Small machine shops need a six-axis industrial robot arm that takes workpieces from a table, turns them over and loads them into a machine. It stands between machine and table, close to people's walkways, in coolant mist and swarf. Cables outside the arm would snag, so none may show between base and tool. The arm must hold its pose when power fails. If control fails, the turn of its base must still be stopped mechanically at full speed, stretched out and loaded.

The drivers sit in a separate 230 V cabinet, which is joined to the back of the base by one cable. The table has four M8 threads on 200 x 100 mm, long side across the arm, and a 6 mm dowel hole midway between each pair 100 mm apart. Grippers need 24 V at 2.5 A, two inputs and two outputs at the wrist.

The maker is a small machine builder making 300 arms a year. Moulds, if any, must open in one straight pull. Assembly is by hand with a bench press. Wear parts must be changeable without re-terminating a wire.

| Need | Target |
|---|---|
| Reach, base axis to tool face | 840 mm |
| Rated load | 5 kg, centred 83 mm ahead of the tool face and 48 mm off its axis |
| Load at the tool face | 6 kg |
| Tool face | ISO 9409-1-50-4-M6 |
| Mass | at most 45 kg |
| Base, without the cable's plug | at most 350 mm deep, 260 mm wide |
| Repeatability | ±0.1 mm |
| Protection | IP54; wrist IP65 |

| Axis | Travel, at least | Speed, at least |
|---|---|---|
| 1 base turn | ±150° | 300°/s |
| 2 shoulder | 200° in all | 180°/s |
| 3 elbow | 240° in all | 280°/s |
| 4 forearm roll | ±155° | 750°/s |
| 5 wrist bend | ±140° | 590°/s |
| 6 tool roll | ±270° | 900°/s |

**Design reasoning**

## What 5 kg at 840 mm asks of each joint

I split the reach into a 93 mm forward offset of the shoulder, a 350 mm upper arm, a forearm and a 66 mm wrist. Axis 4 lies 52 mm above the elbow, so the forearm counts √(327² + 52²) = 331 mm. The sum is 840 mm.

The load sets the wrist directly. Axis 6 holds 5 × 9.81 × 0.048 = 2.4 Nm. Axis 5 holds 5 × 9.81 × 0.157 = 7.7 Nm, and about 8 Nm with the wrist's own weight. With estimated link masses the level arm asks about 40 Nm of axis 3 and 105 Nm of axis 2.

## Where motors and cables can go

| Choice | Taken | Rejected, and why |
|---|---|---|
| Shoulder, elbow and wrist joints | Between two cheeks: belt and gear unit on one side, cables through a hollow stub axle on the other | One-sided: the harness, in a 19 mm clip at the shoulder, would have to pass through the gear unit |
| Motor of axis 2 | Across the shoulder, driving by belt | In line: the motor's end would stand 65 + 114 = 179 mm from the middle, against 92 mm over the cover |
| Motor of axis 1 | Upright behind the gear unit | Under it: only 39 mm is free below the drive plate for a 114 mm motor, and the cable way would be blocked |
| Last stop of axis 1 | Loose ring that squeezes long buffers | Fixed stop with the same buffers in the pin's path: each takes about 150° and the block 36°, which leaves 24° for the pin and its travel |

So axes 1 to 5 each have a belt and a cycloidal gear unit. Axis 6 has room for a motor and planetary gearbox in line.

## Ratios between torque and speed

The motors run at 6,000 rpm at most. Output is motor torque × ratio × 0.8, capped by what the gear unit bears.

| Axis | Motor | Ratio with belt | Holds at rest, Nm | Rated / peak, Nm | Speed | Motor speed |
|---|---|---|---|---|---|---|
| 1 | 400 W | 88.5 | none | 90 / 200 | 350°/s | 5,160 rpm |
| 2 | 400 W | 148.8 | 105 | 140 / 280 | 200°/s | 4,960 rpm |
| 3 | 200 W | 100 | 40 | 50 / 100 | 312°/s | 5,200 rpm |
| 4 | 100 W | 42 | 8 | 10.8 / 32 | 840°/s | 5,880 rpm |
| 5 | 100 W | 49.5 | 8 | 12.7 / 26 | 660°/s | 5,450 rpm |
| 6 | 50 W | 33 | 2.4 | 4.2 / 12 | 1,000°/s | 5,500 rpm |

Each motor has a spring-applied brake. Each output has its own 19-bit ring encoder: one step is 360°/524,288, or 0.01 mm at 840 mm. Belt stretch and gear play are therefore measured at the link.

## Carrying the load through the joints

The crossed roller bearing in gear unit 1 carries the whole arm. It is ordered for 700 Nm of tilt, against an estimated 300 Nm in motion. The base's stop adds 7 kN at least 49 mm above it, or 343 Nm, which that order must cover too. At axes 2, 3 and 5 a ball bearing on the stub axle steadies the far side of the link.

At axis 2 the friction of the six output screws holds 6 × 9 × 0.15 × 19 = 154 Nm, but the peak is 280. Two pins on a 44 mm circle can take all of it, with 280 / 0.044 = 6.4 kN each, or 6,400 / (8 × 8.7) = 92 MPa on the cast web, which yields at about 165 MPa in temper T6, still to be named in the order. A pilot already centres this joint, so both are diamond pins, which give way along the line between them. They are pressed into the link on the bench, never into the gear unit, whose bearing would take the pressing force.

## Stopping a runaway base

Half a degree past ±171°, a hardened 10 mm pin under the turntable meets the loose ring. The ring squeezes one of two TPU buffers against a block dowelled to the base. I estimate 196 J in the stretched, loaded arm and 200 J in the buffer, ending at 7 kN. On a 65 mm radius that is 455 Nm, which the base and its bolts must take. The motor's rotor, 320 g and 30 mm thick, adds 0.25 × 0.32 × 0.015² × 540² = 5 J, and the gear unit's 504 g input with the pulleys about 26 J, so the buffer falls short even with the torque cut. If motor 1 still pushes, no control caps its speed or torque. At its 6,000 rpm arm and drive bring 227 × (6,000 / 5,160)² = 307 J. Its peak of 3 × 1.27 × 88.5 = 337 Nm, with no loss counted, adds up to 337 × 0.646 = 218 J over the buffer's 37°, 525 J in all. The buffers already fill their ring, so ring and base must grow taller to take that with a margin. Pin, ring, block and the order for gear unit 1's bearing must be reworked for the higher force, and the table's four M8 threads, which the brief fixes, checked against it.

## Metal where it aligns, plastic where it covers

An upper arm milled from solid would start as 454 × 116 × 146 mm, or 21 kg of aluminium, for a link of about 7.6 kg with its drives. At 300 a year the hollow links are therefore cast with cores, with 1.1° of draft and 2 mm of stock on machined faces.

| Pieces | Material | Process |
|---|---|---|
| Base housing, shoulder block and cheeks, upper arm, elbow housing, forearm fork, wrist housing | A356 | sand cast, machined, powder coated |
| Elbow and wrist noses, turntable, hubs, stub axles, sleeves, driven pulleys, stop ring | 6061-T6 | turned, milled where needed |
| Foot plate, stop block, cable guides | 6061-T6 | milled |
| Drive plate, motor plates | 6061-T6 | laser cut, bored |
| Tool flange | 7075-T6 | turned, milled, hard anodised |
| Six side covers | PC-ABS | injection moulded |
| Rear box, belt guard, lids, elbow tail | PC-ABS V0 | injection moulded |
| Stop buffers | TPU | injection moulded |
| Gaskets; rear box seal | foam | cut from sheet; moulded |
| Two circuit boards | FR4 | etched, assembled |

The rear box's side and top holes lie across its mould's pull, so they are drilled afterwards. Thick places in the upper arm and elbow castings need chills.

Motors, gear units, encoders, bearings, seals, belts, motor pulleys, connectors and fasteners are bought.

## One harness through five joints

All leads enter by one socket at the back of the rear box. Those that go beyond the base pass under a guard round belt 1 and rise through a 33 mm sleeve in axis 1. They continue through the hollow stub axles and the hollow fourth axis to the wrist. Loose cores in open braid twist more easily than jacketed cable. The harness is held on both sides of each joint it crosses, with 520 mm free across axis 1 and 175 mm across axis 5.

Rectified mains gives 230 × 1.414 = 325 V, and braking lifts it to 390 V. The main connector therefore has 400 V power modules and a separate signal module. A board under the wrist lid feeds two M8 tool sockets.

## Keeping coolant out

Covers sit on 2 mm foam squeezed to 1.3 mm; their screws clamp on lands, so tightening can't crush the foam further. The foam and the shoulder's two blanking plugs are EPDM so far, which swells in oily coolant, and must become nitrile. The wrist has lip seals on both sides of axis 5, one on axis 6, and an O-ring of 1.5 mm cord in 1.15 mm of room.

## Building it and opening it again

1. The pins for the gear units' outputs go into the bare links and shafts; motors 1 to 5 get their plates and pulleys.
2. Drive 1, its belt, the guard and the foot plate go in from below; stop, hub and turntable from above.
3. The upper arm, with gear unit 2 inside, is pushed on to the belt cheek. The cable cheek closes the fork.
4. The elbow goes between the prongs, then follow neck, forearm and wrist.
5. The harness is drawn in and plugged, and the covers close.

The motor plates slide to tension the belts. Belts 1 and 4 surround the harness, which parts at plugs small enough to pass through them.

## Check against the brief

| Target | Verdict |
|---|---|
| Reach 840 mm | met, 840 mm |
| 5 kg offset; 6 kg at the face | holding torque met on every axis by estimate; axis 2 needs 105 and 108 Nm of 140; strength and stiffness of the castings to be tested |
| Tool face; table threads | met, but a tool's screws may enter 5.6 mm at most, as the fixed wrist nose lies 0.7 mm behind the flange |
| Mass 45 kg | 40 kg entered in the model, not yet summed from its pieces; to be worked out with the taller base |
| Base 350 × 260 mm | met, 306 × 234 mm with the socket |
| Travel | met: ±171°, 232°, 275°, ±176°, ±158°, ±300°, within the limits below |
| Speed | met unloaded, every motor under 6,000 rpm; to be tested with the load, as the motors are rated at 3,000 rpm |
| Repeatability | to be tested |
| IP54, wrist IP65 | to be tested |
| Pose held without power | brake on every axis; that of axis 2 must be ordered for at least 108 / 148.8 = 0.73 Nm; holding to be tested |
| Base stop | missed: 525 J against 200 J if the motor still pushes, and 196 + 5 + 26 = 227 J with its torque cut at 350°/s; the taller ring to be tested in both cases |
| People's walkways | open: the stop lets the arm turn almost all round, so a fence or scanner must be worked out with the buyer |
| No outside cables; tool supply | cables met from base to wrist, missed past axis 6, where a gripper's leads run outside: I ask the buyer whether they may, as hiding them takes a hollow drive and a larger wrist; tool supply, with an input and an output per socket, to be tested |
| One-pull moulds | met, with drilling after moulding |
| Wear parts without re-terminating | met for the belts, but belt 1 needs the foot plate off, so the arm leaves its table; seals and bearings to be tested |

I accept these weak spots, save where I name a change:

- Not all travel can be used together. The controller must keep the forearm off the base, and its covers off the upper arm's crossbar when axis 4 is turned.
- The lugs behind the shoulder have no buffers and stop only a slow overrun of axis 2. They need buffers that stop the loaded arm at 200°/s within the 232 − 200 = 32° of travel to spare; their size and the lugs' strength have to be worked out. Against a pushing motor 2 they stay a weak spot, as the brief asks that stop of the base only.
- Those lugs lift the arm safely in one transport pose only: shoulder at −45°, elbow at +77°. A lifting frame that fits the lugs and the tool face in this pose only must replace their eyes.
- At 280 Nm the belt cheek relies partly on screw friction. Without it, the narrow land of the diamond pin would press the casting with 3,080 / (1.8 × 7.4) = 231 MPa. That is past yield, so a thicker diamond pin, sized for the peak alone, must replace it.

The model below has none of these changes yet. I won't release it before both sets of buffers, the lifting frame, the thicker pin and the new foam and plugs are in and the buyer has answered.

design.py (build123d, millimetres) builds the pieces and their assembly, and ends with product, the parts list, where each made piece names the folder of its shop programs. Its other words: bodies: what moves as one, the first standing still; joins: how the copies of a body hold; joints: a tree, each at 0 in the pose drawn; couples: gears, screws, belts and cables; cables: drawn only; order: each copy with the way it comes from, and how far; show: about six seconds of the product at work; stands: false if it is held, hung or bolted down; mounted: what a wall, door or bench holds; yearly: how many are made in a year; spec: the ratings, loads, sizes and flows of such a product; drives: what moves each axis; tools: tool points with their payload. Part 1 of 4:

FILE: design.py
"""Link frames have X forward or along the link, Y up and Z across. The belts run on the +Z side, the cables on the -Z side."""

import math
from contextlib import contextmanager
from functools import cache
from typing import NamedTuple

from build123d import *


# ---------------------------------------------------------------- axes and pose
SHOULDER_X, SHOULDER_Z = 93, 334
ARM_LENGTH, ELBOW_RISE, FOREARM_LENGTH, FLANGE_X = 350, 52, 327, 66
POSE = {1: 0, 2: -19, 3: 32, 4: 0, 5: 0, 6: 5}  # from the upper arm upright and the forearm level
RANGES = {1: (-171, 171), 2: (-80, 152), 3: (-198, 77), 4: (-176, 176), 5: (-158, 158), 6: (-300, 300)}
SPEEDS = {1: 350, 2: 200, 3: 312, 4: 840, 5: 660, 6: 1000}

# ---------------------------------------------------------------- shop sizes
DRAFT = 1.1  # on castings and mouldings
STOCK = 2  # on cast faces that are machined
LEAD_IN = 0.5
SLIP, PIN_PRESS = 0.03, 0.03  # off the diameter of a pilot; half of it off the hole of a pin that nothing shuts in, and half on a pin's shank
DIAMOND_LAND, JOINT_PIN = 0.3, (6, 16)  # the width of a diamond pin's lands, times its diameter; the pins between screwed pieces
PITCH = {3: 0.5, 4: 0.7, 5: 0.8, 6: 1.0}
CLEARANCE = {3: 3.4, 4: 4.5, 5: 5.5, 6: 6.6}
HEAD = {3: 5.5, 4: 7, 5: 8.5, 6: 10}
COUNTERBORE = {3: 6.2, 4: 8, 5: 9.5, 6: 11}
KEY = {3: 2.5, 4: 3, 5: 4, 6: 5}
SUNK_HEAD = 2.24  # ISO 10642, times the thread
X, Y, Z = Vector(1, 0, 0), Vector(0, 1, 0), Vector(0, 0, 1)
BELT_SIDE, CABLE_SIDE = 1, -1
SIDES = (BELT_SIDE, CABLE_SIDE)


class Motor(NamedTuple):
    """AC servo motor with brake and encoder; its face is z = 0, and its shaft, ordered short and with a flat, points to +z."""
    watts: int
    torque: float
    square: float
    length: float
    pilot: float
    circle: float
    screw: int
    shaft: float
    shaft_length: float
    grams: int
    rear_socket: bool = False


class Reducer(NamedTuple):
    """Cycloidal gear unit; its flange bears on z = 0, the input points to +z and the output to -z.
    One that sits behind a wall has threads in its end, and its flange is only a spigot through that wall."""
    ratio: int
    flange: float
    flange_t: float
    circle: float
    screw: int
    screws: int
    body: float
    length: float
    output: float
    output_h: float
    output_circle: float
    output_screw: int
    shaft: float
    hollow: float
    grams: int
    pin_circle: float = 0
    pin: tuple = (6, 16)
    wall: float = 0


class Belt(NamedTuple):
    """HTD stage; level is the belt's near edge over the face that carries motor and gear unit."""
    pitch: int
    motor_teeth: int
    teeth: int
    length: int
    width: int
    level: float

    def radius(self, teeth):
        return teeth * self.pitch / math.tau - PITCH_LINE[self.pitch]

    @property
    def centres(self):
        free = self.length - (self.teeth + self.motor_teeth) * self.pitch / 2
        step = (self.teeth - self.motor_teeth) * self.pitch / math.pi
        return round((free + math.sqrt(free**2 - 2 * step**2)) / 4, 1)


class Ring(NamedTuple):
    bore: float
    outside: float
    width: float


class Encoder(NamedTuple):
    """A code ring, which is glued against a shoulder of the shaft and passes the bearing with it, and the read head round it."""
    bore: float
    ring: float
    outside: float
    width: float


class Oval(NamedTuple):
    """A cheek's pocket and cover, from the joint at the origin along +x to the motor."""
    joint_r: float
    motor_r: float
    length: float
    screws: tuple
    floor: float
    rim: float
    height: float
    bevel: float
    guides: tuple


class Lid(NamedTuple):
    rear: float
    front: float
    rear_w: float
    front_w: float
    bulge: float
    height: float
    bevel: float
    screws: tuple
    screw_w: float
    window: tuple


class Stub(NamedTuple):
    journal: float
    length: float
    bore: float
    flange: float
    flange_t: float
    circle: float
    screw: int
    encoder: Encoder


# ---------------------------------------------------------------- drives
MOTOR_400 = Motor(400, 1.27, 60, 114, 50, 70, 5, 14, 22, 1600)
MOTOR_200 = Motor(200, 0.64, 60, 100, 50, 70, 5, 11, 18, 1250, rear_socket=True)
MOTOR_100 = Motor(100, 0.32, 40, 96, 30, 46, 4, 8, 18, 620, rear_socket=True)
MOTOR_50 = Motor(50, 0.16, 40, 82, 30, 46, 4, 8, 18, 500)
MOTORS = {1: MOTOR_400, 2: MOTOR_400, 3: MOTOR_200, 4: MOTOR_100, 5: MOTOR_100, 6: MOTOR_50}
MOTOR_FLANGE_T, MOTOR_CAP, MOTOR_BRAKE, SHAFT_FLAT = 6, 16, 26, 0.5
PLUG_W, PLUG_REACH, PLUG_NOSE, PLUG_BARB, SOCKET_OFFSET = 12, 7.5, (9, 4), (0.35, 1.2), -7
# Gear units, ring encoders and thin seals are ordered to these sizes, which are of their class and no one catalogue's
REDUCERS = {
    1: Reducer(59, 134, 8, 123, 5, 8, 112, 48, 70, 4, 56, 6, 44, 38, 4200, pin_circle=56, pin=(8, 20)),
    2: Reducer(119, 70, 0, 83, 5, 12, 95, 70, 70, 4, 38, 6, 17, 0, 3700, pin_circle=44, pin=(8, 20), wall=8),
    3: Reducer(75, 82, 7, 74, 4, 8, 66, 46, 52, 4, 36, 5, 14, 0, 1350, pin_circle=40),
    4: Reducer(21, 82, 7, 74, 4, 6, 66, 46, 44, 4, 34, 4, 26, 21, 1100),
    5: Reducer(33, 70, 6, 61, 3, 6, 52, 16, 40, 2.5, 23, 3, 8, 0, 380, pin_circle=27, pin=(4, 10)),
}
# N m that each gear unit bears, for good and at peaks: 38 N m a kg at most. The level arm with 6 kg asks 108 of axis 2.
# The output bearing of unit 1 carries the arm alone: it is ordered for 700 N m of tilt, against 135 at rest and 300 in motion.
GEAR_TORQUES = {1: (100, 200), 2: (140, 280), 3: (50, 100), 4: (17, 34), 5: (13, 26), 6: (5, 12)}
BELTS = {1: Belt(5, 24, 36, 420, 12, 9), 2: Belt(5, 24, 30, 350, 12, 9), 3: Belt(5, 18, 24, 525, 9, 8), 4: Belt(3, 18, 36, 144, 9, 13), 5: Belt(3, 20, 30, 336, 9, 7)}
GROOVE, GROOVE_FLANK = {5: (3.3, 2.2, 0.45), 3: (1.8, 1.25, 0.3)}, 6  # HTD 5M and 3M: width, depth and tip radius; the flanks' angle
PITCH_LINE = {5: 0.572, 3: 0.381}  # ISO 13050 H5M and H3M: the belt's cords lie so far over a pulley's tips
PULLEY_MARGIN, PULLEY_FLANGE = 0.2, 1
GEARBOX_RATIO, GEARBOX_SQUARE, GEARBOX_LENGTH, GEARBOX_FLANGE, GEARBOX_FLANGE_T, GEARBOX_CIRCLE = 33, 42, 37, 60, 5, 52
GEARBOX_OUTPUT, GEARBOX_OUTPUT_H, GEARBOX_PILOT, GEARBOX_PINS, GEARBOX_PIN = 32, 4, (12, 3), 22, (4, 10)
EFFICIENCY = 0.8
BEARING_6810, BEARING_6706 = Ring(50, 65, 7), Ring(30, 37, 4)
BEARINGS = {2: BEARING_6810, 3: BEARING_6810, 5: BEARING_6706}  # they steady the drums, and float on the stub axles
PRESS = {BEARING_6810: 0.03, BEARING_6706: 0.015}  # off the bore of the seat
ENCODERS = {1: Encoder(80, 88, 100, 8), **dict.fromkeys((2, 3, 4), Encoder(42, 49, 62, 5)), 5: Encoder(26, 29, 36, 3), 6: Encoder(32, 37, 44, 5)}
SEALS = {1: Ring(150, 165, 4), 2: Ring(95, 105, 5), 3: Ring(66, 76, 5), 5: Ring(52, 60, 4), 6: Ring(38, 48, 4)}
WRIST_SEAL = Ring(30, 40, 4)  # before the bearing of axis 5, for IP65; the IP54 joints have sealed bearings only
ENCODER_GAP, ENCODER_LAND, RING_FLOAT = 0.5, 1, 0.5
LARGE_STUB, SMALL_STUB = Stub(50, 21.5, 36, 72, 5, 61, 4, ENCODERS[2]), Stub(30, 19.5, 22, 50, 4, 41, 3, ENCODERS[5])
LARGE_PLATE_T, LARGE_PLATE_R, LARGE_SLOTS = 6.35, 40.5, ((0, 35.5), (0, -35.5), (-38, 0))
SMALL_PLATE_T, SMALL_PLATE_W, SMALL_SLOTS = 4.76, 41, ((-14, 27.5), (-14, -27.5))
TENSION_TRAVEL, MOUTH_DEPTH = 3, MOTOR_FLANGE_T + 1
WASHER_M4, LARGE_WASHER = Ring(4.3, 9, 0.8), Ring(4.3, 12, 1.6)  # ISO 7089 and DIN 7349
SLEEVES = {1: (36, 33, 42, 78.5), 4: (20, 18, 26, 76.5)}  # outside, bore, collar, length
COLLAR_SEAT, COLLAR_PLAY = 2, 0.1  # a sleeve's collar lies this deep in the gear unit's output and in the hub, and so centres them
CLIPS, CLIP_W, CLIP_T = {"Harness clip": 22.2, "Shoulder clip": 19, "Forearm clip": 11.1}, 9.5, 1.2  # with their bores

# ---------------------------------------------------------------- base
FOOT_T, FOOT_R, FOOT_CORNER, FOOT_CORNER_R = 10, 96, (50, 107), 10
FOOT_HOLES, FOOT_HOLE_D = (100, 200), 9
FOOT_WELL_R, FOOT_WELL_DEPTH, FOOT_CIRCLE = 68, 7.5, 164
BASE_R, COLLAR_R, BASE_TOP = 88, 94, 156
COLLAR_LOW, COLLAR_HIGH, COLLAR_BEVEL = 25, 141, 6
BASE_SKIRT_R, BASE_ROOM_R, BASE_ROOM, BASE_SHELF, LEDGE_Z = 70, 78, (70, 102), 51, 112
NOTCH_W, BOX_PAD_W, BOARD_FLAT, BASE_PORT_Z = 110, 11, 83, 99
DRIVE_PLATE_T, DRIVE_PLATE_R, DRIVE_PLATE_W = 9.53, 68, 84
DRIVE_Z = BASE_SHELF - DRIVE_PLATE_T
GUARD_WALL, GUARD_PLAY, GUARD_POSTS, GUARD_LEVELS = 1.5, 2, ((78, 11), (78, -11)), (8.5, 23.3)  # rim and floor, under the drive plate
DISC_Z, DISC_TOP, DISC_BORE = 157, 170, 36
DISC_UNDER, HUB_D, HUB_ROOM, HUB_CIRCLE, HUB_FLOOR, PILOT = 147, 96, 68, 82, 12, 2
# The last stop of axis 1. Half a degree past the range, the turntable's pin meets the lug of a loose ring, which squeezes one of two buffers against a block.
# Stretched out with 5 kg at 350 deg/s the arm brings 196 J. A buffer of 325 mm2 x 170 (55 Shore D, 22 MPa at a quarter of its length) takes 200 J in 37 deg
# and ends at 7 kN: 400 MPa in the hardened pin, 90 MPa on the lug and on the block's dowel
STOP_R, STOP_OVERRUN, STOP_PIN, STOP_SEAT, STOP_PLAY = 65, 0.5, (10, 24), 15, 0.5
STOP_RING, STOP_GROOVE, STOP_CHANNEL = Ring(103, 157, DISC_UNDER - STOP_PLAY - LEDGE_Z), (11, 9.5), (22, 20)
STOP_LUG, STOP_BLOCK, STOP_SCREWS, STOP_BLOCK_H = 22, 18, 11, 19  # half angles of lug, block and screws
BUFFER_W, BUFFER_H, BUFFER_WALL, BUFFER_PRELOAD = 21, 19.7, 7, 0.3
BOX_FRONT, BOX_KNEE, BOX_REAR, BOX_WALL = -53, -105, -183, 3
BOX_FRONT_W, BOX_REAR_W, BOX_TOP, BOX_REAR_TOP, BOX_BOTTOM = 76, 68, 166, 157.5, 0.5
BOX_SCREW_X, BOX_SCREW_Z, BOX_TOP_SCREWS = -60, (40, 82, 124), (-98, 50)
BOX_SPACER = Ring(4.3, 6, BOX_WALL)  # takes the screw's force off the plastic
BOX_SEAL_BACK, BOX_SEAL_SQUEEZE, BOX_SEAL_WINDOW = 5, 2, (56, 9, 147)
SOCKET_AT, SOCKET_CUT, SOCKET_SCREWS, SOCKET_FLANGE = (33, 80), (35, 82), (32, 103), (43, 113, 4)  # bulkhead housing of size 16 B
SOCKET_GASKET_ROOM = 1.45
BASE_CLIP_X = 100
MAIN_BOARD, MAIN_BOARD_Z, BOARD_T, SPACER = (56, 44), 75, 1.6, 5
MAIN_BOARD_HOLES, BOARD_PLUGS = (22, 26), 14
PLUG_PEGS = [(-23.3, BOARD_PLUGS)]
EARTH_AT, LUG_T, WASHER_T = (20, 105), 0.8, 0.5

# ---------------------------------------------------------------- shoulder, with its origin on the turntable
AXIS_2 = Vector(SHOULDER_X, SHOULDER_Z - DISC_TOP)
SHOULDER_SLANT = 34
CHEEK_IN, CHEEK_GAP = 57, 0.8
SHOULDER_FOOT_R, SHOULDER_REAR, SHOULDER_KNEE = 90, -43, 43
BLOCK_NOSE, BLOCK_NOSE_TOP, BLOCK_NOSE_R, BLOCK_HUMP_R = 95, 84, 20, 47
CHEEK_SCREWS, CHEEK_DOWELS = ((33, 14), (-24, 14), (-27, 54)), ((58, 30), (-33, 33))
BLOCK_SCREWS, BLOCK_DOWELS, BLOCK_FLOOR = ((-30, 26), (-30, -26), (50, 30), (50, -30)), ((72, 0), (-35, 0)), 12
PLUG_SEAT, PLUG_RIM, SHOULDER_CLIP_X = (18, 8), (14, 1.2), 46
# The robot is lifted by its two lugs in the transport pose only, axis 2 at -45 and axis 3 at +77: its weight then hangs under the eyes
LUG_REAR, LUG_TOP, LUG_R, LUG_BAR, LUG_OUT = -14, 162, 18, 8, 66
SHOULDER_OVAL = Oval(60, 50, BELTS[2].centres, ((14.5, 54.4), (103, 46.1)), 65, 79, 13, 11, (73,))

# ---------------------------------------------------------------- upper arm
DRUM_R, DRUM_W, DRUM_PAD_R, WAIST, WAIST_W, WAIST_END, WAIST_R = 58, 56, 56, 39, 55.4, 100, 25
PRONG_IN, PRONG_BLEND, CROSSBAR_R, CROSSBAR_FILLET = 54.6, 5, 46.5, 11
CROSSBAR_X = ARM_LENGTH - BELTS[3].centres
ARM_OVAL = Oval(46, 46, BELTS[3].centres, ((24, 41.5), (186, 41.5)), 62, 73, 12, 9, (12, 197))
WEB, OUTPUT_PILOT = 10, 2.5
COUPLER_X, COUPLER_SCREWS, COUPLER_WAY, COUPLER_PITCH, COUPLER_T = 215, (-36, 12), (38, 8.5, 13), 9.5, 2

# ---------------------------------------------------------------- elbow, with its origin on axis 4 above axis 3
ELBOW_W, ELBOW_H, ELBOW_REAR, ELBOW_FRONT = 47, 46, -66, 78
ELBOW_BEVEL_FRONT, ELBOW_BEVEL_REAR, BEVEL_SLOPE = 8, 18, 0.75
ELBOW_DRUM_R, ELBOW_PAD_R, ELBOW_PAD_W, ELBOW_SWELL_R = 50, 44, 53, 68
NECK_R, NECK_START, NECK_END, NECK_SLOPE, NECK_FILLET = 42, 107, 150, 1.45, 10
NOSE_SCREWS, TAIL_SCREWS, ELBOW_PLUG = (35, 37), (29, 37), (27, 28)
BULKHEAD, BULKHEAD_T, BULKHEAD_HOLE, KEY_WAY = 52, 9.5, 6.5, (17, 70)
REDUCER_4_X, ENCODER_WAY_R, PULLEY_RELIEF, ELBOW_TIE_X = 82, 34.8, (25, 21), 30
ELBOW_LID = Lid(-50, 66, 30, 33, 9, 9.5, 8, (-29, 30), 26.5, (-46, 67, 22))

# ---------------------------------------------------------------- forearm and wrist, with their origin at the wrist centre
FORK_IN, FORK_ROOT, FORK_ROOT_R = 42.6, -105, 8
FORK_REAR, FORK_BULGE, FORK_W, FORK_BEVEL = -175, 6, 49, 5
FORK_OVAL = Oval(43, 43, BELTS[5].centres, ((22, 38.5), (104, 38.5)), 49, 64, 9.5, 8, (58,))
FORK_SCREW_X, FORK_SCREW_W, FORK_PLUGS = -161, 23, (-164.5, 33)
FORK_CLIP, WRIST_TIE_X = (-120, -27), -25
HUB_HEAD, HUB_HEAD_R, HUB_HEAD_X = (56, 64), 10, (-174, -153)
WRIST_W, WRIST_H, WRIST_BEVEL, WRIST_REAR, WRIST_BULGE, WRIST_FRONT = 41, 43, 5, -86, 14, 39
WRIST_TIP, WRIST_TIP_R, WRIST_SLOPE, WRIST_SCREWS = 59.3, 33, 0.8, (35, 27)
WRIST_SPIGOT, GEARBOX_X, O_RING = Ring(60, 66, 3), 44, 1.5
WRIST_LID = Lid(-73, 37, 28.5, 28.5, 7, 8.5, 7, (-53, 8), 24, (-74, 32, 19))
WRIST_RIB_X, WRIST_RIB_T = WRIST_FRONT - 2, 1.5  # a rib in the lid presses the gasket behind the nose's seam, which is wet outside the O-ring
TOOL_SOCKET_X, TOOL_SOCKET_W = 27, 14
TOOL_SOCKET_RING, TOOL_SOCKET_GROOVE = (8, 1), (10.6, 0.78)
TOOL_BOARD, TOOL_BOARD_X, TOOL_BOARD_HOLES, TOOL_BOARD_DROP = (56, 30), -24, 48, 4
# ISO 9409-1-50-4-M6
FLANGE_D, FLANGE_T, FLANGE_CIRCLE, FLANGE_RECESS, FLANGE_RECESS_DEPTH = 63, 6, 50, 31.5, 6

# ---------------------------------------------------------------- covers
COVER_WALL, COVER_LIP, POCKET_WALL, BOSS_R, LAND_R, SCREW_SEAT = 2.5, 1, 4, 5, 2.8, 3
GASKET_T, GASKET_ROOM, GASKET_PLAY = 2, 1.3, 0.2  # closed-cell EPDM foam, soft enough not to bow the covers
GUIDE_SIZE, GUIDE_PITCH, GUIDE_BEVEL = (34, 8, 6), 24, 1
TIE_W, TIE_T, ELBOW_TIE, WRIST_TIE = 4.8, 1.2, (13.2, 12), (6.6, 14)  # with the height and width of their bundles


# ================================================================ holes, bores and sketches
class Holes(NamedTuple):
    """A row of like holes. way points out of the metal; seat is a counterbore (d, depth), sink a countersink's diameter."""
    way: Vector
    points: list
    d: float
    depth: float
    kind: str = "drill"
    through: bool = False
    seat: tuple = (0, 0)
    sink: float = 0
    moulded: bool = False

    @property
    def drill_d(self):
        return round(self.d - {"tap": PITCH.get(self.d), "ream": 0.2, "drill": 0}[self.kind], 1)

    @property
    def drill_depth(self):
        return self.depth + (0 if self.through else {"tap": 3 * PITCH.get(self.d, 0), "ream": 1, "drill": 0}[self.kind])

    def places(self, below=None):
        """Where the screws bear, or a depth below the mouth."""
        drop = self.seat[1] if below is None else below
        return [Plane(Vector(p) - self.way * drop, z_dir=self.way).location for p in self.points]


class Bore(NamedTuple):
    """A stepped bore: (d, depth from the mouth, is it a fit) for each step. The mouth has a lead-in."""
    way: Vector
    at: Vector
    steps: list


def tapped(way, points, d, depth, through=False):
    return Holes(way, points, d, depth, "tap", through)


def reamed(way, points, d, depth, through=False):
    return Holes(way, points, d, depth, "ream", through)


def cleared(way, points, d, depth, seat=0):
    return Holes(way, points, CLEARANCE[d], depth, through=True, seat=(COUNTERBORE[d], seat) if seat else (0, 0))


def sunk(way, points, d, depth):
    return Holes(way, points, CLEARANCE[d], depth, through=True, sink=SUNK_HEAD * d + 0.1)


def polar(r, angle):
    return Vector(r, 0).rotate(Axis.Z, angle)


def bolt_circle(d, count, at, way=Z, start=0):
    plane = Plane(at, x_dir=Y if abs(way.X) else X, z_dir=X if abs(way.X) else Z)
    return [plane.from_local_coords(polar(d / 2, start + 360 * k / count)) for k in range(count)]


def corners(x, y, z):
    return [Vector(x, up * y, across * z) for up in (1, -1) for across in (1, -1)]


def bevelled(points):
    """A turned section (r, z); a third number chamfers that corner."""
    out = []
    for before, p, after in zip(points[-1:] + points[:-1], points, points[1:] + points[:1]):
        here = Vector(*p[:2])
        out += [here + (Vector(*q[:2]) - here).normalized() * p[2] for q in (before, after)] if len(p) > 2 else [here]
    return [(p.X, p.Y) for p in out]


def section(points, plane=Plane.XZ):
    with BuildSketch(plane) as sketch:
        with BuildLine():
            Polyline(*bevelled(list(points)), close=True)
        make_face()
    return sketch.sketch


def turned(points, place=Location()):
    with BuildPart() as part:
        revolve(section(points), Axis.Z)
    return part.part.moved(place)


def hole_shape(h):
    r, core, draft = h.d / 2, h.drill_d / 2, h.moulded * taper(h.seat[1] or h.depth / 2)
    if h.sink:
        mouth = [(h.sink / 2, 1), (h.sink / 2, 0), (r, r - h.sink / 2)]
    elif h.seat[0]:
        mouth = [(h.seat[0] / 2 + draft, 0), (h.seat[0] / 2, -h.seat[1]), (r, -h.seat[1])]
    else:
        mouth = [(r + draft, 0)]
    pilot = [(core, -h.depth), (core, -h.drill_depth)] if h.drill_depth > h.depth else []
    return turned([(0, mouth[0][1]), *mouth, (r, -h.depth), *pilot, (0, -h.drill_depth - (0 if h.through else 0.6 * core))])


def bore_shape(b):
    tops = [0] + [depth for _, depth, _ in b.steps]
    wall = [p for (d, depth, _), top in zip(b.steps, tops) for p in ((d / 2, -top), (d / 2, -depth))]
    return turned([(0, 0), (wall[0][0] + LEAD_IN, 0), (wall[0][0], -LEAD_IN), *wall[1:], (0, -tops[-1])])


def machine(features):
    """Cuts bores and rows of holes into the part that is being built."""
    for f in features.values():
        shape, points = (bore_shape(f), [f.at]) if isinstance(f, Bore) else (hole_shape(f), f.points)
        add([shape.moved(Plane(p, z_dir=f.way).location) for p in points], mode=Mode.SUBTRACT)


def keep(x=(-999, 999), y=(-999, 999), z=(-999, 999)):
    """Faces the part that is being built down to these limits."""
    add(Solid.make_box(x[1] - x[0], y[1] - y[0], z[1] - z[0], Plane((x[0], y[0], z[0]))), mode=Mode.INTERSECT)


def taper(depth):
    return depth * math.tan(math.radians(DRAFT))


def drafted(outline, half, angle=DRAFT):
    """A prism with draft to both sides of the parting at z = 0."""
    face = outline.face()
    with BuildPart() as prism:
        extrude(face if face.normal_at().Z > 0 else -face, half, taper=angle)
        mirror(about=Plane.XY)
    return prism.part


def drafted_slab(half, start=-400, length=900, grow=-1):
    """A slab across Z, whose faces have draft from the parting at y = 0."""
    reach = 100
    edge = half + grow * taper(reach)
    with BuildPart() as slab:
        extrude(section([(0, half), (-reach, edge), (-reach, -edge), (0, -half), (reach, -edge), (reach, edge)], Plane.YZ.offset(start)), length, dir=X)
    return slab.part


def rounded_block(x, y, z, r):
    with BuildPart() as block:
        with Locations((sum(x) / 2, sum(y) / 2, sum(z) / 2)):
            Box(x[1] - x[0], y[1] - y[0], z[1] - z[0])
        fillet(block.edges(), r)
    return block.part


def tangent(point, centre, r, hand):
    """Where a line from the point touches the circle; hand 1 keeps the circle on its left."""
    reach = point - centre
    return centre + reach.normalized().rotate(Axis.Z, hand * math.degrees(math.acos(r / reach.length))) * r


def two_circles(r0, r1, length):
    """The outline round a circle at the origin and one along +x."""
    angle = math.degrees(math.acos((r0 - r1) / length))
    end = Vector(length, 0)
    with BuildSketch() as outline:
        with BuildLine():
            near = ThreePointArc(polar(r0, angle), (-r0, 0), polar(r0, -angle))
            far = ThreePointArc(end + polar(r1, -angle), (length + r1, 0), end + polar(r1, angle))
            Line(near @ 1, far @ 0)
            Line(far @ 1, near @ 0)
        make_face()
    return outline.sketch


def oval(o, inset=0):
    return two_circles(o.joint_r - inset, o.motor_r - inset, o.length)


def rim_screws(o):
    return [(x, hand * y) for x, y in o.screws for hand in (1, -1)]


@cache
def pocket(o):
    with BuildSketch() as outline:
        add(oval(o, POCKET_WALL))
        with Locations(*rim_screws(o)):
            Circle(BOSS_R, mode=Mode.SUBTRACT)
        fillet([v for v in outline.vertices() if any(abs((Vector(v) - Vector(s)).length - BOSS_R) < 1e-4 for s in rim_screws(o))], 4.2)
    return outline.sketch


def cheek_frame(joint, angle, side, level):
    """A frame on a cheek: its origin on the joint's axis, x toward the motor, z outward."""
    return Plane((joint.X, joint.Y, side * level), x_dir=polar(1, angle), z_dir=Z * side).location


def on(frame, points):
    return [(frame * Pos(*p)).position for p in points]


def motor_window(m, length=0, corner=None):
    with BuildSketch() as window:
        with Locations((length / 2, 0)):
            RectangleRounded(m.square + TENSION_TRAVEL + 1 + length, m.square + 2, corner or m.square / 8)
    return window.sketch


def motor_mouth(m, o, joint):
    """The mouth of a prong's cored motor room is milled, so that the motor's flange has its travel in every casting."""
    return motor_window(m, corner=m.square / 10 + 0.5).moved(cheek_frame(joint, 180, BELT_SIDE, o.floor) * Pos(o.length, 0))


def gear_circle(r, z):
    return bolt_circle(r.circle, r.screws, Z * z, start=180 / r.screws)


def pin_holes(r, at, depth):
    """For the shanks of the pins that a gear unit's output drives; under size, as nothing shuts them in."""
    return reamed(Z, bolt_circle(r.pin_circle, 2, at, start=90), r.pin[0] - PIN_PRESS / 2, depth, True)


def bearing_depth(axis):
    return WRIST_SEAL.width if axis == 5 else 0


def encoder_depth(axis):
    """From a drum's face on the cable side to the land of its read head."""
    return bearing_depth(axis) + BEARINGS[axis].width + ENCODER_GAP + ENCODERS[axis].width


def cheek_features(o, joint, angle, side, inner, axis, stub, slots):
    """What every cheek has: the cover's threads, and either the drive's seats or the stub axle's."""
    rim, floor = (cheek_frame(joint, angle, side, level) for level in (o.rim, o.floor))
    way, wall, r = Z * side, o.floor - inner + 1, REDUCERS[axis]
    features = {"cover": tapped(way, on(rim, rim_screws(o)), 3, 7)}
    if side == BELT_SIDE:
        circle = on(floor, gear_circle(r, 0))
        features["gear seat"] = Bore(way, floor.position, [(r.flange if r.wall else r.body, wall, True)])
        features["gear"] = cleared(way, circle, r.screw, wall) if r.wall else tapped(way, circle, r.screw, wall, True)
        features["motor plate"] = tapped(way, on(floor, [(o.length + x, y) for x, y in slots]), 4, wall if axis == 2 else wall + 1, axis == 2)
    else:
        features["stub seat"] = Bore(way, floor.position, [(stub.journal, wall, True)])
        features["stub"] = tapped(way, on(floor, bolt_circle(stub.circle, 4, (0, 0, 0), start=45)), stub.screw, wall, True)
    return features


def drum_features(centre, half, floor, axis, web):
    """The two bores of a link that turns between cheeks, and the web that is bolted to the gear unit's output."""
    r, seal, bearing, encoder = REDUCERS[axis], SEALS[axis], BEARINGS[axis], ENCODERS[axis]
    face = floor - r.length - r.output_h
    pilot = min(OUTPUT_PILOT, r.output_h - 1)
    lip = [(WRIST_SEAL.outside, WRIST_SEAL.width, True)] if bearing_depth(axis) else []
    return {
        "gear room": Bore(Z, centre + Z * half, [(seal.outside, seal.width, True), (r.body + 2, half - face - pilot, False), (r.output, half - face, True)]),
        "bearing": Bore(-Z, centre - Z * half, [*lip, (bearing.outside - PRESS[bearing], bearing_depth(axis) + bearing.width, True), (encoder.outside, encoder_depth(axis), True),
                                                (encoder.outside - 2 * ENCODER_LAND, half + face - web, False)]),
        "output": cleared(Z, bolt_circle(r.output_circle, 6, centre + Z * face), r.output_screw, web),
        "pins": pin_holes(r, centre + Z * face, web),
    }


def drum_core(centre, half, floor, axis):
    r, encoder = REDUCERS[axis], ENCODERS[axis]
    face, out = floor - r.length - r.output_h, half + 25
    wide, narrow, waist = r.body / 2 - STOCK, encoder.outside / 2 - ENCODER_LAND - STOCK, r.output_circle / 2 - 8
    near, far = face + OUTPUT_PILOT + STOCK, face - WEB - STOCK
    return turned([(0, out), (wide, out), (wide, near, 2), (waist, near), (waist, far), (narrow, far, 2), (narrow, -out), (0, -out)], Pos(centre))


# ================================================================ standard parts
def hex_socket(key, top, depth):
    with BuildPart() as socket:
        with BuildSketch(Plane.XY.offset(top)):
            RegularPolygon(key / 2, 6, major_radius=False)
        extrude(amount=-depth)
    return socket.part


@cache
def make_cap_screw(d, length):
    with BuildPart() as screw:
        revolve(section([(0, d), (HEAD[d] / 2, d, d / 10), (HEAD[d] / 2, 0), (d / 2, 0), (d / 2, -length, 0.12 * d), (0, -length)]), Axis.Z)
        add(hex_socket(KEY[d], d, 0.55 * d), mode=Mode.SUBTRACT)
    return screw.part


@cache
def make_sunk_screw(d, length):
    head = SUNK_HEAD * d / 2
    with BuildPart() as screw:
        revolve(section([(0, 0), (head, 0), (d / 2, d / 2 - head), (d / 2, -length, d / 10), (0, -length)]), Axis.Z)
        add(hex_socket(KEY[d] * 0.8, 0, 0.44 * d), mode=Mode.SUBTRACT)
    return screw.part


def make_button_screw():
    """M4 x 12."""
    with BuildPart() as screw:
        with BuildSketch(Plane.XZ):
            with BuildLine():
                Polyline((1.6, 2.2), (0, 2.2), (0, -12), (1.55, -12), (2, -11.5), (2, 0), (3.8, 0), (3.8, 0.3))
                RadiusArc((3.8, 0.3), (1.6, 2.2), -4.4)
            make_face()
        revolve(axis=Axis.Z)
        add(hex_socket(2.5, 2.2, 1.3), mode=Mode.SUBTRACT)
    return screw.part


@cache
def make_set_screw(d, length):
    with BuildPart() as screw:
        revolve(section([(0, 0), (d / 2, 0), (d / 2, -length, 0.12 * d), (0, -length)]), Axis.Z)
        add(hex_socket(d / 2, 0, 0.39 * d), mode=Mode.SUBTRACT)
    return screw.part


@cache
def make_tapping_screw():
    with BuildPart() as screw:
        revolve(section([(0, 2.4), (2.75, 2.4, 1), (2.75, 0), (1.45, 0), (1.45, -7.2), (0.3, -9.5), (0, -9.5)]), Axis.Z)
    return screw.part


@cache
def make_dowel(d, length):
    with BuildPart() as dowel:
        revolve(section([(0, 0), (d / 2, 0, d / 10), (d / 2, length, d / 10), (0, length)]), Axis.Z)
    return dowel.part


@cache
def make_diamond_pin(d, length):
    """Its round shank, from z = 0, is p6 and is pressed in. Its head slips into an H7 hole, bears on two lands along X and gives way along Y."""
    shank, head, neck, land = (d + PIN_PRESS / 2) / 2, (d - SLIP) / 2, length / 2 - LEAD_IN, DIAMOND_LAND * d / 2
    corner = Vector(math.sqrt(head**2 - land**2), land)
    with BuildPart() as pin:
        revolve(section([(0, 0), (shank, 0, d / 10), (shank, neck), (head, neck), (head, length, d / 10), (0, length)]), Axis.Z)
        with BuildSketch(Plane.XY.offset(neck)):
            Polygon(corner, (d, land), (d, d), (0, d), corner + polar(corner.X / math.cos(math.radians(30)), 150), align=None)
            mirror(about=Plane.YZ)
            mirror(about=Plane.XZ)
        extrude(amount=length, dir=Z, mode=Mode.SUBTRACT)
    return pin.part


def make_pull_dowel():
    """With a thread to draw it from its blind hole."""
    with BuildPart() as dowel:
        add(make_dowel(4, 20))
        with Locations((0, 0, 20)):
            Hole(1.25, 6)
    return dowel.part


@cache
def make_lock_nut(d):
    flats, body, height = HEAD[d] / 2, 0.8 * d, d + 1
    with BuildPart() as nut:
        with BuildSketch():
            RegularPolygon(flats, 6, major_radius=False)
        extrude(amount=height)
        revolve(section([(d / 2, 0), (flats, 0), (flats + 0.6, 0.45), (flats + 0.6, body - 0.45), (flats, body), (flats - 0.2, body), (flats - 0.2, height, 0.5), (d / 2, height)]),
                Axis.Z, mode=Mode.INTERSECT)
    return nut.part


def make_board_support():
    """Screws into the base on z = 0; the board snaps over its slit head, and comes off with motor 1 in place."""
    top = SPACER + BOARD_T
    with BuildPart() as support:
        revolve(section([(0, -5), (1.5, -5, 0.3), (1.5, 0), (3, 0), (3, SPACER), (1.55, SPACER), (1.55, top), (2, top), (1.2, top + 3), (0, top + 3)]), Axis.Z)
        with Locations((0, 0, 1.5)):
            Box(1.1, 6, 2 * top, align=(Align.CENTER, Align.CENTER, Align.MIN), mode=Mode.SUBTRACT)
    return support.part


def clip_loop(name):
    """The middle of a P-clip's loop, from its screw."""
    return Vector(CLIPS[name] / 2 + 6, 0, CLIPS[name] / 2 + CLIP_T)


def make_harness_clip(name):
    """P-clip; its screw is at the origin and the harness runs along Y."""
    reach, _, r = clip_loop(name)
    with BuildPart() as clip:
        with BuildSketch(Plane.XZ):
            with Locations((-CLIP_W / 2, 0)):
                Rectangle(reach + CLIP_W / 2, 2 * CLIP_T, align=Align.MIN)
            with Locations((reach, r)):
                Circle(r)
                Circle(CLIPS[name] / 2, mode=Mode.SUBTRACT)
        extrude(amount=CLIP_W / 2, both=True)
        Hole(2.15)
    return clip.part


@cache
def make_tube(bore, outside, width):
    with BuildPart() as tube:
        with BuildSketch():
            Circle(outside / 2)
            Circle(bore / 2, mode=Mode.SUBTRACT)
        extrude(amount=width)
    return tube.part


@cache
def make_plug():
    """Blanking plug for an 11 mm hole, with a rim to prise it by."""
    rim, height = PLUG_RIM[0] / 2, PLUG_RIM[1]
    with BuildPart() as plug:
        revolve(section([(0, height), (rim, height, LEAD_IN), (rim, 0), (5.7, 0), (5.7, -4, LEAD_IN), (4, -4), (4, -0.5), (0, -0.5)]), Axis.Z)
    return plug.part


def make_earth_lug():
    """Crimped ring terminal for M4; its barrel points to +x."""
    with BuildPart() as lug:
        with BuildSketch():
            Circle(4)
            Rectangle(11, 3, align=(Align.MIN, Align.CENTER))
            Circle(2.15, mode=Mode.SUBTRACT)
        extrude(amount=LUG_T)
        with BuildSketch(Plane((6, 0, 2.3), z_dir=X)):
            Circle(2.2)
            Circle(1.3, mode=Mode.SUBTRACT)
        extrude(amount=5)
    return lug.part


def race(ring):
    return (ring.bore + 0.32 * (ring.outside - ring.bore)) / 2


@cache
def make_inner_ring(ring):
    r, w = race(ring), ring.width
    with BuildPart() as inner:
        revolve(section([(ring.bore / 2, 0, 0.3), (r, 0), (r, 0.25 * w), (r + w / 4, w / 2), (r, 0.75 * w), (r, w), (ring.bore / 2, w, 0.3)]), Axis.Z)
    return inner.part


@cache
def make_outer_ring(ring):
    r, w = race(ring) + 0.05, ring.width
    with BuildPart() as outer:
        revolve(section([(ring.outside / 2, 0, 0.3), (r, 0), (r, 0.25 * w), (r + w / 4, w / 2), (r, 0.75 * w), (r, w), (ring.outside / 2, w, 0.3)]), Axis.Z)
    return outer.part


@cache
def make_seal(ring):
    inner, outer, w = ring.bore / 2 - 0.1, ring.outside / 2 + 0.1, ring.width
    with BuildPart() as seal:
        revolve(section([(outer, 0, 0.3), (outer, w), (inner + 1, w), (inner, w / 2), (inner, 0.5), (inner + 1.2, 0.5), (inner + 1.6, w - 1.2), (outer - 1.2, w - 1.2), (outer - 1.2, 0)]), Axis.Z)
    return seal.part


def make_o_ring(bore, cord):
    with BuildPart() as ring:
        Torus((bore + cord) / 2, cord / 2)
    return ring.part


# ================================================================ bought units
@cache
def make_encoder_rotor(e):
    return make_tube(e.bore + SLIP, e.ring, e.width)


@cache
def make_encoder_stator(e):
    return make_tube(e.ring + 0.6, e.outside - 2 * SLIP, e.width)


def motor_holes(m, z=0):
    return bolt_circle(m.circle, 4, Z * z, start=45)


def motor_outline(m, relieved):
    with BuildSketch() as outline:
        Rectangle(m.square, m.square)
        Circle(m.square * 2 / 3 + 0.3, mode=Mode.INTERSECT)
        if relieved:
            with PolarLocations(m.circle / 2 + 5, 4, 45):
                SlotCenterToCenter(10, HEAD[m.screw] + 1, mode=Mode.SUBTRACT)
    return outline.sketch


def shaft_flat(d, top, length):
    with BuildPart() as flat:
        with Locations((0, d / 2 - SHAFT_FLAT, top)):
            Box(d, 2, length, align=(Align.CENTER, Align.MIN, Align.MAX))
    return flat.part


def rotor_section(m, gap=0):
    shaft, core, end = (m.shaft - SLIP) / 2 + gap, m.square / 4 + gap, m.length - MOTOR_CAP - MOTOR_BRAKE
    return [(0, m.shaft_length), (shaft, m.shaft_length, LEAD_IN), (shaft, -10 + gap), (core, -10 + gap), (core, 6 - end - gap), (shaft, 6 - end - gap),
            (shaft, 8 - m.length - gap), (0, 8 - m.length - gap)]


@cache
def make_motor_stator(m):
    with BuildPart() as stator:
        extrude(motor_outline(m, False), -MOTOR_FLANGE_T)
        extrude(motor_outline(m, True), MOTOR_CAP + MOTOR_BRAKE - m.length)
        Cylinder((m.pilot - SLIP) / 2, 2.5, align=(Align.CENTER, Align.CENTER, Align.MIN))
        revolve(section(rotor_section(m, 0.05)), Axis.Z, mode=Mode.SUBTRACT)
        machine({"flange": cleared(Z, motor_holes(m), m.screw, MOTOR_FLANGE_T)})
    return stator.part


@cache
def make_motor_rotor(m):
    with BuildPart() as rotor:
        revolve(section(rotor_section(m)), Axis.Z)
        add(shaft_flat(m.shaft, m.shaft_length, m.shaft_length - 5), mode=Mode.SUBTRACT)
    return rotor.part


@cache
def make_motor_brake(m):
    with BuildPart() as brake:
        extrude(motor_outline(m, True).moved(Pos(0, 0, MOTOR_CAP - m.length)), MOTOR_BRAKE)
        revolve(section(rotor_section(m, 0.05)), Axis.Z, mode=Mode.SUBTRACT)
    return brake.part


def motor_socket(m):
    """The face of the socket, with z pointing out: on the cap's end where the motor's side is walled in, else on its +x side."""
    if m.rear_socket:
        return Plane((0, SOCKET_OFFSET, -m.length), x_dir=X, z_dir=-Z).location
    return Plane((m.square / 2 - 2, 0, MOTOR_CAP / 2 - m.length), x_dir=Z, z_dir=X).location


def plug_nose(play):
    """With the barbs of its two latches."""
    half, length, (barb, height) = (PLUG_NOSE[0] - play) / 2, PLUG_NOSE[1] - play, PLUG_BARB
    side = [(half, 0), (half, height - PLUG_NOSE[1] - play), (half + barb, height - PLUG_NOSE[1] - play), (half - barb, -length)]
    with BuildPart() as nose:
        extrude(section(side + [(-y, z) for y, z in reversed(side)], Plane.YZ), half, both=True)
    return nose.part


@cache
def make_motor_encoder(m):
    """The encoder's cap, with the socket of the motor's lead, whose keyed insert can be set in quarter turns."""
    with BuildPart() as cap:
        with Locations((0, 0, -m.length)):
            Cylinder(0.36 * m.square, MOTOR_CAP, align=(Align.CENTER, Align.CENTER, Align.MIN))
        with Locations(motor_socket(m)):
            Box(PLUG_W, PLUG_W, 10, align=(Align.CENTER, Align.CENTER, Align.MAX))
            add([plug_nose(0).moved(Rot(0, 0, turn)) for turn in (0, 90)], mode=Mode.SUBTRACT)
        revolve(section(rotor_section(m, 0.05)), Axis.Z, mode=Mode.SUBTRACT)
    return cap.part


def make_motor_plug():
    """Right-angle plug; it is pushed on along z, and its lead leaves through a cable clamp toward +x."""
    with BuildPart() as plug:
        with Locations((-PLUG_W / 2, 0)):
            Box(PLUG_W / 2 + PLUG_REACH, PLUG_W, PLUG_W, align=(Align.MIN, Align.CENTER, Align.MIN))
        fillet(plug.edges().filter_by(Axis.X), 1.5)
        add(plug_nose(SLIP))
        with GridLocations(0, PLUG_NOSE[0] - 2.4, 1, 2):
            Box(PLUG_NOSE[0], 0.8, PLUG_NOSE[1], align=(Align.CENTER, Align.CENTER, Align.MAX), mode=Mode.SUBTRACT)
    return plug.part


COUPLER_HOLES = cleared(Z, [Vector(COUPLER_SCREWS[0], hand * COUPLER_SCREWS[1], COUPLER_T) for hand in (1, -1)], 3, COUPLER_T)


def make_harness_coupler():
    """Five keyed in-line connectors, mated, on a carrier that lies on z = 0; the leads run along X."""
    length, rear = COUPLER_WAY[0], COUPLER_SCREWS[0] - 4
    with BuildPart() as coupler:
        with BuildSketch():
            with Locations(((rear + length / 2) / 2, 0)):
                RectangleRounded(length / 2 - rear, 5 * COUPLER_PITCH, 3)
        extrude(amount=COUPLER_T)
        with Locations((0, 0, COUPLER_T)), GridLocations(0, COUPLER_PITCH, 1, 5):
            Box(*COUPLER_WAY, align=(Align.CENTER, Align.CENTER, Align.MIN))
        machine({"screws": COUPLER_HOLES})
    return coupler.part


def flange_holes(r):
    if r.wall:
        return Holes(Z, gear_circle(r, -r.wall), r.screw, 2 * r.screw)
    return Holes(Z, gear_circle(r, r.flange_t), CLEARANCE[r.screw], r.flange_t, through=True, seat=(HEAD[r.screw] + 0.5, r.screw))


def output_threads(r):
    return Holes(-Z, bolt_circle(r.output_circle, 6, -Z * (r.length + r.output_h)), r.output_screw, min(2.5 * r.output_screw, r.length / 2))


def output_pins(r):
    """H7, for the two diamond pins that carry the torque that the screws' friction cannot."""
    return Holes(-Z, bolt_circle(r.pin_circle, 2, -Z * (r.length + r.output_h), start=90), r.pin[0], r.pin[1] / 2)


@cache
def make_reducer_case(axis):
    r = REDUCERS[axis]
    shaft, out, body = r.shaft / 2 + 0.05, r.output / 2 + 0.05, (r.body - SLIP) / 2
    spigot = (r.flange - SLIP) / 2
    flange = [(spigot, 0, LEAD_IN), (spigot, -r.wall), (body, -r.wall, 0.3)] if r.wall else [(r.flange / 2, r.flange_t, 0.3), (r.flange / 2, 0, 0.3), (body, 0)]
    with BuildPart() as case:
        revolve(section([(shaft, r.flange_t), *flange, (body, -r.length, LEAD_IN), (out, -r.length), (out, 3 - r.length), (out + 3, 3 - r.length),
                         (out + 3, -2 - r.wall), (shaft, -2 - r.wall)]), Axis.Z)
        machine({"flange": flange_holes(r)})
        if axis == 4:
            machine({"encoder lead": Holes(Z, [Vector(-ENCODER_WAY_R - 0.5, 0, r.flange_t)], 4, r.flange_t, through=True)})
    return case.part

@cache
def make_reducer_output(axis):
    r = REDUCERS[axis]
    bore, out, face = r.hollow / 2, (r.output - SLIP) / 2, -r.length - r.output_h
    with BuildPart() as output:
        revolve(section([(bore, face), (out, face, 0.3), (out, 3.05 - r.length), (out + 3, 3.05 - r.length), (out + 3, -0.4 * r.length), (bore, -0.4 * r.length)]), Axis.Z)
        machine({"output": output_threads(r), **({"pins": output_pins(r)} if r.pin_circle else {})})
        if r.hollow:
            machine({"collar": Bore(-Z, Z * face, [(SLEEVES[axis][2], COLLAR_SEAT, True)])})
    return output.part


@cache
def make_reducer_input(axis):
    r, b = REDUCERS[axis], BELTS[axis]
    bore, end, roof, floor = r.hollow / 2, b.level + b.width + PULLEY_MARGIN, -2.05 - r.wall, 0.05 - 0.4 * r.length
    with BuildPart() as shaft:
        revolve(section([(bore, end), ((r.shaft - SLIP) / 2, end, 0.3), ((r.shaft - SLIP) / 2, roof), (r.output / 2, roof), (r.output / 2, floor), (bore, floor)]), Axis.Z)
        add(shaft_flat(r.shaft, end, b.width), mode=Mode.SUBTRACT)
    return shaft.part


GEARBOX_HOLES = cleared(-Z, bolt_circle(GEARBOX_CIRCLE, 4, -Z * GEARBOX_FLANGE_T), 3, GEARBOX_FLANGE_T)
GEARBOX_THREADS = Holes(-Z, motor_holes(MOTOR_50, -GEARBOX_LENGTH), MOTOR_50.screw, 9)
GEARBOX_CENTRE = Holes(Z, [Z * (GEARBOX_OUTPUT_H - GEARBOX_PILOT[1])], 5, 12)
GEARBOX_DOWELS = Holes(Z, bolt_circle(GEARBOX_PINS, 2, Z * GEARBOX_OUTPUT_H), GEARBOX_PIN[0], GEARBOX_PIN[1] / 2)
GEARBOX_SET = tapped(Y, [Vector(0, 9, -30.3)], 3, 6, True)
GEARBOX_LEAD = polar(GEARBOX_CIRCLE / 2, -25)


def make_gearbox_case():
    """Planetary gearbox of axis 6; its flange bears on z = 0 and its output points to +z."""
    out, pilot = GEARBOX_OUTPUT / 2 + 0.05, MOTOR_50.pilot / 2
    with BuildPart() as case:
        with BuildSketch():
            Rectangle(GEARBOX_SQUARE, GEARBOX_SQUARE)
            Circle(27, mode=Mode.INTERSECT)
        extrude(amount=-GEARBOX_LENGTH)
        Cylinder((GEARBOX_FLANGE - SLIP) / 2, GEARBOX_FLANGE_T, align=(Align.CENTER, Align.CENTER, Align.MAX))
        revolve(section([(0, 0), (out, 0), (out, -3), (17.05, -3), (17.05, -28), (pilot, -28), (pilot, -GEARBOX_LENGTH), (0, -GEARBOX_LENGTH)]), Axis.Z, mode=Mode.SUBTRACT)
        machine({"flange": GEARBOX_HOLES, "motor": GEARBOX_THREADS, "encoder lead": Holes(Z, [GEARBOX_LEAD], 6, GEARBOX_FLANGE_T, through=True),
                 "key way": Holes(Y, [GEARBOX_SET.points[0] + Y * GEARBOX_SQUARE], 4, GEARBOX_SQUARE, through=True)})
    return case.part


def make_gearbox_output():
    out = (GEARBOX_OUTPUT - SLIP) / 2
    with BuildPart() as carrier:
        revolve(section([(0, GEARBOX_OUTPUT_H), (out, GEARBOX_OUTPUT_H, 0.3), (out, -3.05), (17, -3.05), (17, -15), (0, -15)]), Axis.Z)
        machine({"pilot": Bore(Z, Z * GEARBOX_OUTPUT_H, [(*GEARBOX_PILOT, True)]), "screw": GEARBOX_CENTRE, "dowels": GEARBOX_DOWELS})
    return carrier.part


def make_gearbox_input():
    shaft, tip = MOTOR_50.shaft / 2, MOTOR_50.shaft_length - GEARBOX_LENGTH + 1
    with BuildPart() as sun:
        revolve(section([(0, -15.05), (17, -15.05), (17, -27.95), (9, -27.95), (9, -33), (shaft, -33), (shaft, tip), (0, tip)]), Axis.Z)
        machine({"set screw": GEARBOX_SET})
    return sun.part


def groove_side(belt, teeth, off=0):
    """The +x side of the groove that lies along +y, or a line so far off it: the foot and the top of its flank, and the end of the tip's round."""
    (width, depth, tip), r = GROOVE[belt.pitch], belt.radius(teeth)
    across, along = polar(1, -GROOVE_FLANK), polar(1, 90 - GROOVE_FLANK)
    root = Vector(0, r - depth + width / 2)
    beside = root + across * (width / 2 + tip)
    centre = beside + along * (math.sqrt((r - tip)**2 - beside.dot(across)**2) - beside.dot(along))
    return root + across * (width / 2 - off), centre - across * (tip + off), centre + centre.normalized() * (tip + off)


def grooves(belt, teeth):
    (_, depth, tip), r = GROOVE[belt.pitch], belt.radius(teeth)
    foot, top, end = groove_side(belt, teeth)
    with BuildSketch() as groove:
        with BuildLine():
            Polyline(end, end * 1.2, (0, 1.2 * end.Y))
            RadiusArc(top, end, tip)
            Line(foot, top)
            TangentArc((0, r - depth), foot, tangent=X)
            mirror(about=Plane.YZ)
        make_face()
    with BuildSketch() as slots:
        with PolarLocations(0, teeth):
            add(groove.sketch)
    return slots.sketch


def set_screw_hole(belt, teeth, shaft):
    """The radial thread over the shaft's flat; it opens in a groove, and is countersunk so that no burr meets the belt."""
    r, d = belt.radius(teeth), belt.pitch // 2 + 2
    return tapped(Y, [Vector(0, r, belt.width / 2)], d, r - shaft / 2 + 1, True)._replace(sink=d + 1)


@cache
def make_motor_pulley(belt, shaft):
    r, low, high = belt.radius(belt.motor_teeth), -PULLEY_MARGIN, belt.width + PULLEY_MARGIN
    with BuildPart() as pulley:
        revolve(section([(shaft / 2, low - PULLEY_FLANGE), (r + 1.8, low - PULLEY_FLANGE), (r + 1.8, low), (r, low), (r, high), (r + 1.8, high),
                         (r + 1.8, high + PULLEY_FLANGE), (shaft / 2, high + PULLEY_FLANGE)]), Axis.Z)
        extrude(grooves(belt, belt.motor_teeth).moved(Pos(0, 0, low)), high - low, mode=Mode.SUBTRACT)
        machine({"set screw": set_screw_hole(belt, belt.motor_teeth, shaft)})
    return pulley.part


def make_belt(axis):
    """The belt's back; its teeth are left off."""
    b = BELTS[axis]
    large, small, back = b.radius(b.teeth), b.radius(b.motor_teeth), 0.32 * b.pitch
    with BuildPart() as belt:
        extrude(two_circles(large + back, small + back, b.centres), b.width)
        extrude(two_circles(large, small, b.centres), b.width, mode=Mode.SUBTRACT)
    return belt.part


def socket_screws():
    return [(x * SOCKET_SCREWS[0] / 2, y * SOCKET_SCREWS[1] / 2) for x in (1, -1) for y in (1, -1)]


def socket_gasket_outline(play=0):
    with BuildSketch() as outline:
        RectangleRounded(*(size + 2 * (3 + play) for size in SOCKET_CUT), 6 + play)
        RectangleRounded(*(size - 2 * play for size in SOCKET_CUT), 3, mode=Mode.SUBTRACT)
    return outline.sketch


def make_socket_gasket():
    with BuildPart() as gasket:
        extrude(socket_gasket_outline(), GASKET_T)
    return gasket.part


def make_main_socket():
    """Keyed socket for the cabinet's cable, whose frame holds three power modules and a signal module that unclip; the panel's face is z = 0.
    The modules are one block, and contacts and locking levers are left off."""
    width, height = (size - 1 for size in SOCKET_CUT)
    with BuildPart() as socket:
        with BuildSketch():
            RectangleRounded(*SOCKET_FLANGE[:2], 4)
            with Locations(*socket_screws()):
                Circle(CLEARANCE[4] / 2, mode=Mode.SUBTRACT)
        extrude(amount=SOCKET_FLANGE[2])
        with BuildSketch():
            RectangleRounded(width, height, 3)
        extrude(amount=-10)
        with BuildSketch():
            RectangleRounded(SOCKET_FLANGE[0], height + 12, 5)
        extrude(amount=27)
        with BuildSketch(Plane.XY.offset(15)):
            RectangleRounded(width, height, 3)
            with Locations((width / 2, 12)):
                Rectangle(4, 5, mode=Mode.SUBTRACT)
        extrude(amount=12, mode=Mode.SUBTRACT)
        extrude(socket_gasket_outline(GASKET_PLAY), SOCKET_GASKET_ROOM, mode=Mode.SUBTRACT)
    return socket.part


def make_tool_socket():
    """M8 x 1 A-coded socket, four poles; the panel's face is z = 0."""
    with BuildPart() as socket:
        with BuildSketch():
            RegularPolygon(5.5, 6, major_radius=False)
        extrude(amount=2.5)
        Cylinder(TOOL_SOCKET_GROOVE[0] / 2, 2 * TOOL_SOCKET_GROOVE[1], mode=Mode.SUBTRACT)
        revolve(section([(0, -9), (4, -9, 0.3), (4, 1), (4.8, 1), (4.8, 8, 0.4), (3.6, 8), (3.6, 3), (2.6, 3), (2.6, 7), (0, 7)]), Axis.Z)
        with Locations((0, 0, 7)), PolarLocations(1.5, 4, 45):
            Hole(0.5, 3)
    return socket.part


def make_socket_nut():
    with BuildPart() as nut:
        with BuildSketch():
            RegularPolygon(5, 6, major_radius=False, rotation=30)
            Circle(4, mode=Mode.SUBTRACT)
        extrude(amount=2)
    return nut.part


# ================================================================ pieces that several joints share
def pulley_section(axis):
    b, bore = BELTS[axis], REDUCERS[axis].shaft / 2
    r, low, high = b.radius(b.teeth), -PULLEY_MARGIN, b.width + PULLEY_MARGIN
    return [(bore, low, 0.3), (r, low), (r, high, 1), (bore, high, 0.3)]


def pulley_features(axis):
    return {"set screw": set_screw_hole(BELTS[axis], BELTS[axis].teeth, REDUCERS[axis].shaft)}


def make_pulley(axis):
    b = BELTS[axis]
    with BuildPart() as pulley:
        revolve(section(pulley_section(axis)), Axis.Z)
        extrude(grooves(b, b.teeth), 2 * b.width, both=True, mode=Mode.SUBTRACT)
        machine(pulley_features(axis))
    return pulley.part


def stub_section(s):
    """Its end is turned down for the code ring."""
    r, seat, shoulder = (s.journal - SLIP) / 2, (s.encoder.bore - SLIP) / 2, s.encoder.width - s.length
    return [(s.bore / 2, -s.length, 1), (seat, -s.length, 0.3), (seat, shoulder), (r, shoulder, LEAD_IN), (r, 0), (s.flange / 2, 0, 0.3), (s.flange / 2, s.flange_t, LEAD_IN),
            (s.bore / 2, s.flange_t, 2)]


def stub_features(s):
    return {"flange": cleared(Z, bolt_circle(s.circle, 4, Z * s.flange_t, start=45), s.screw, s.flange_t)}


@cache
def make_stub_axle(s):
    with BuildPart() as stub:
        revolve(section(stub_section(s)), Axis.Z)
        machine(stub_features(s))
    return stub.part


def sleeve_section(axis):
    outside, bore, collar, length = SLEEVES[axis]
    rim, under = (collar - SLIP) / 2, -2 * COLLAR_SEAT
    return [(bore / 2, -length, LEAD_IN), (outside / 2, -length, 0.2), (outside / 2, under), (rim, under, 0.3), (rim, 0, 0.3), (bore / 2, 0, LEAD_IN)]


def collar_seat(axis, face):
    """The start of a hub's section: the recess for the sleeve's collar."""
    _, bore, collar, _ = SLEEVES[axis]
    floor = face + COLLAR_SEAT + COLLAR_PLAY
    return [(bore / 2, floor), (collar / 2, floor), (collar / 2, face, 0.3)]


def make_sleeve(axis):
    """Keeps the cables off the fast hollow input shaft, and stands 2 mm and more proud of its end and its pulley."""
    with BuildPart() as sleeve:
        revolve(section(sleeve_section(axis)), Axis.Z)
    return sleeve.part


def plate_outline(large):
    with BuildSketch() as outline:
        if large:
            Circle(LARGE_PLATE_R)
            with Locations(LARGE_SLOTS[2]):
                SlotCenterToCenter(TENSION_TRAVEL, 13)
        else:
            RectangleRounded(SMALL_PLATE_W, SMALL_PLATE_W, 3)
            with Locations((SMALL_SLOTS[0][0], 0)):
                RectangleRounded(12, 2 * SMALL_SLOTS[0][1] + 11, 5)
    return outline.sketch


def plate_slots(large):
    with BuildSketch() as slots:
        with Locations(*(LARGE_SLOTS if large else SMALL_SLOTS)):
            SlotCenterToCenter(TENSION_TRAVEL, CLEARANCE[4])
    return slots.sketch


def plate_features(large):
    m, t = (MOTOR_400, LARGE_PLATE_T) if large else (MOTOR_100, SMALL_PLATE_T)
    return {"pilot": Bore(-Z, Vector(), [(m.pilot, t, True)]), "motor": tapped(-Z, motor_holes(m), m.screw, t, True)}


@cache
def make_motor_plate(large):
    """Slides in its slots to tension the belt."""
    t = LARGE_PLATE_T if large else SMALL_PLATE_T
    with BuildPart() as plate:
        extrude(plate_blank(large), t)
        extrude(plate_slots(large), t, mode=Mode.SUBTRACT)
        machine(plate_features(large))
    return plate.part


ELBOW_PLATE_THREADS = tapped(-Z, [Vector(*p) for p in SMALL_SLOTS], 4, SMALL_PLATE_T, True)


def make_elbow_motor_plate():
    """Its screws slide with it in the bulkhead's wide holes, and are reached from the tail."""
    with BuildPart() as plate:
        extrude(plate_blank(False), SMALL_PLATE_T)
        machine(plate_features(False) | {"clamp": ELBOW_PLATE_THREADS})
    return plate.part


def plate_blank(large):
    with BuildSketch() as blank:
        add(plate_outline(large))
        if large:
            fillet([v for v in blank.vertices() if v.X < 0 and abs(Vector(v).length - LARGE_PLATE_R) < 1e-4], 3.5)
        else:
            fillet([v for v in blank.vertices() if abs(abs(v.Y) - SMALL_PLATE_W / 2) < 1e-4 and abs(v.X - SMALL_SLOTS[0][0] - 6) < 1e-4], 3.5)
    return blank.sketch


GUIDE_THREADS = tapped(Z, [Vector(hand * GUIDE_PITCH / 2, 0, 0) for hand in (1, -1)], 3, GUIDE_SIZE[2], True)


@cache
def make_cable_guide():
    """A skid under the cover, which keeps the swinging harness down in the pocket. Nothing is tied to it, so the cover comes off alone."""
    with BuildPart() as guide:
        with BuildSketch():
            SlotOverall(*GUIDE_SIZE[:2])
        extrude(amount=-GUIDE_SIZE[2])
        chamfer(guide.edges().group_by(Axis.Z)[0], GUIDE_BEVEL)
        machine({"screws": GUIDE_THREADS})
    return guide.part


def make_cable_tie(m, height, width):
    """Round a motor on the Z axis, and round a bundle of this size that lies on its +x side."""
    side, top = m.square / 2, m.square / 2 + height
    with BuildPart() as tie:
        with BuildSketch(mode=Mode.PRIVATE) as loop:
            Polygon((-side, -side), (side, -side), (top, -width / 2), (top, width / 2), (side, side), (-side, side), align=None)
            fillet(loop.vertices(), 3)
        with BuildSketch():
            offset(loop.sketch, TIE_T)
            add(loop.sketch, mode=Mode.SUBTRACT)
        extrude(amount=TIE_W / 2, both=True)
    return tie.part
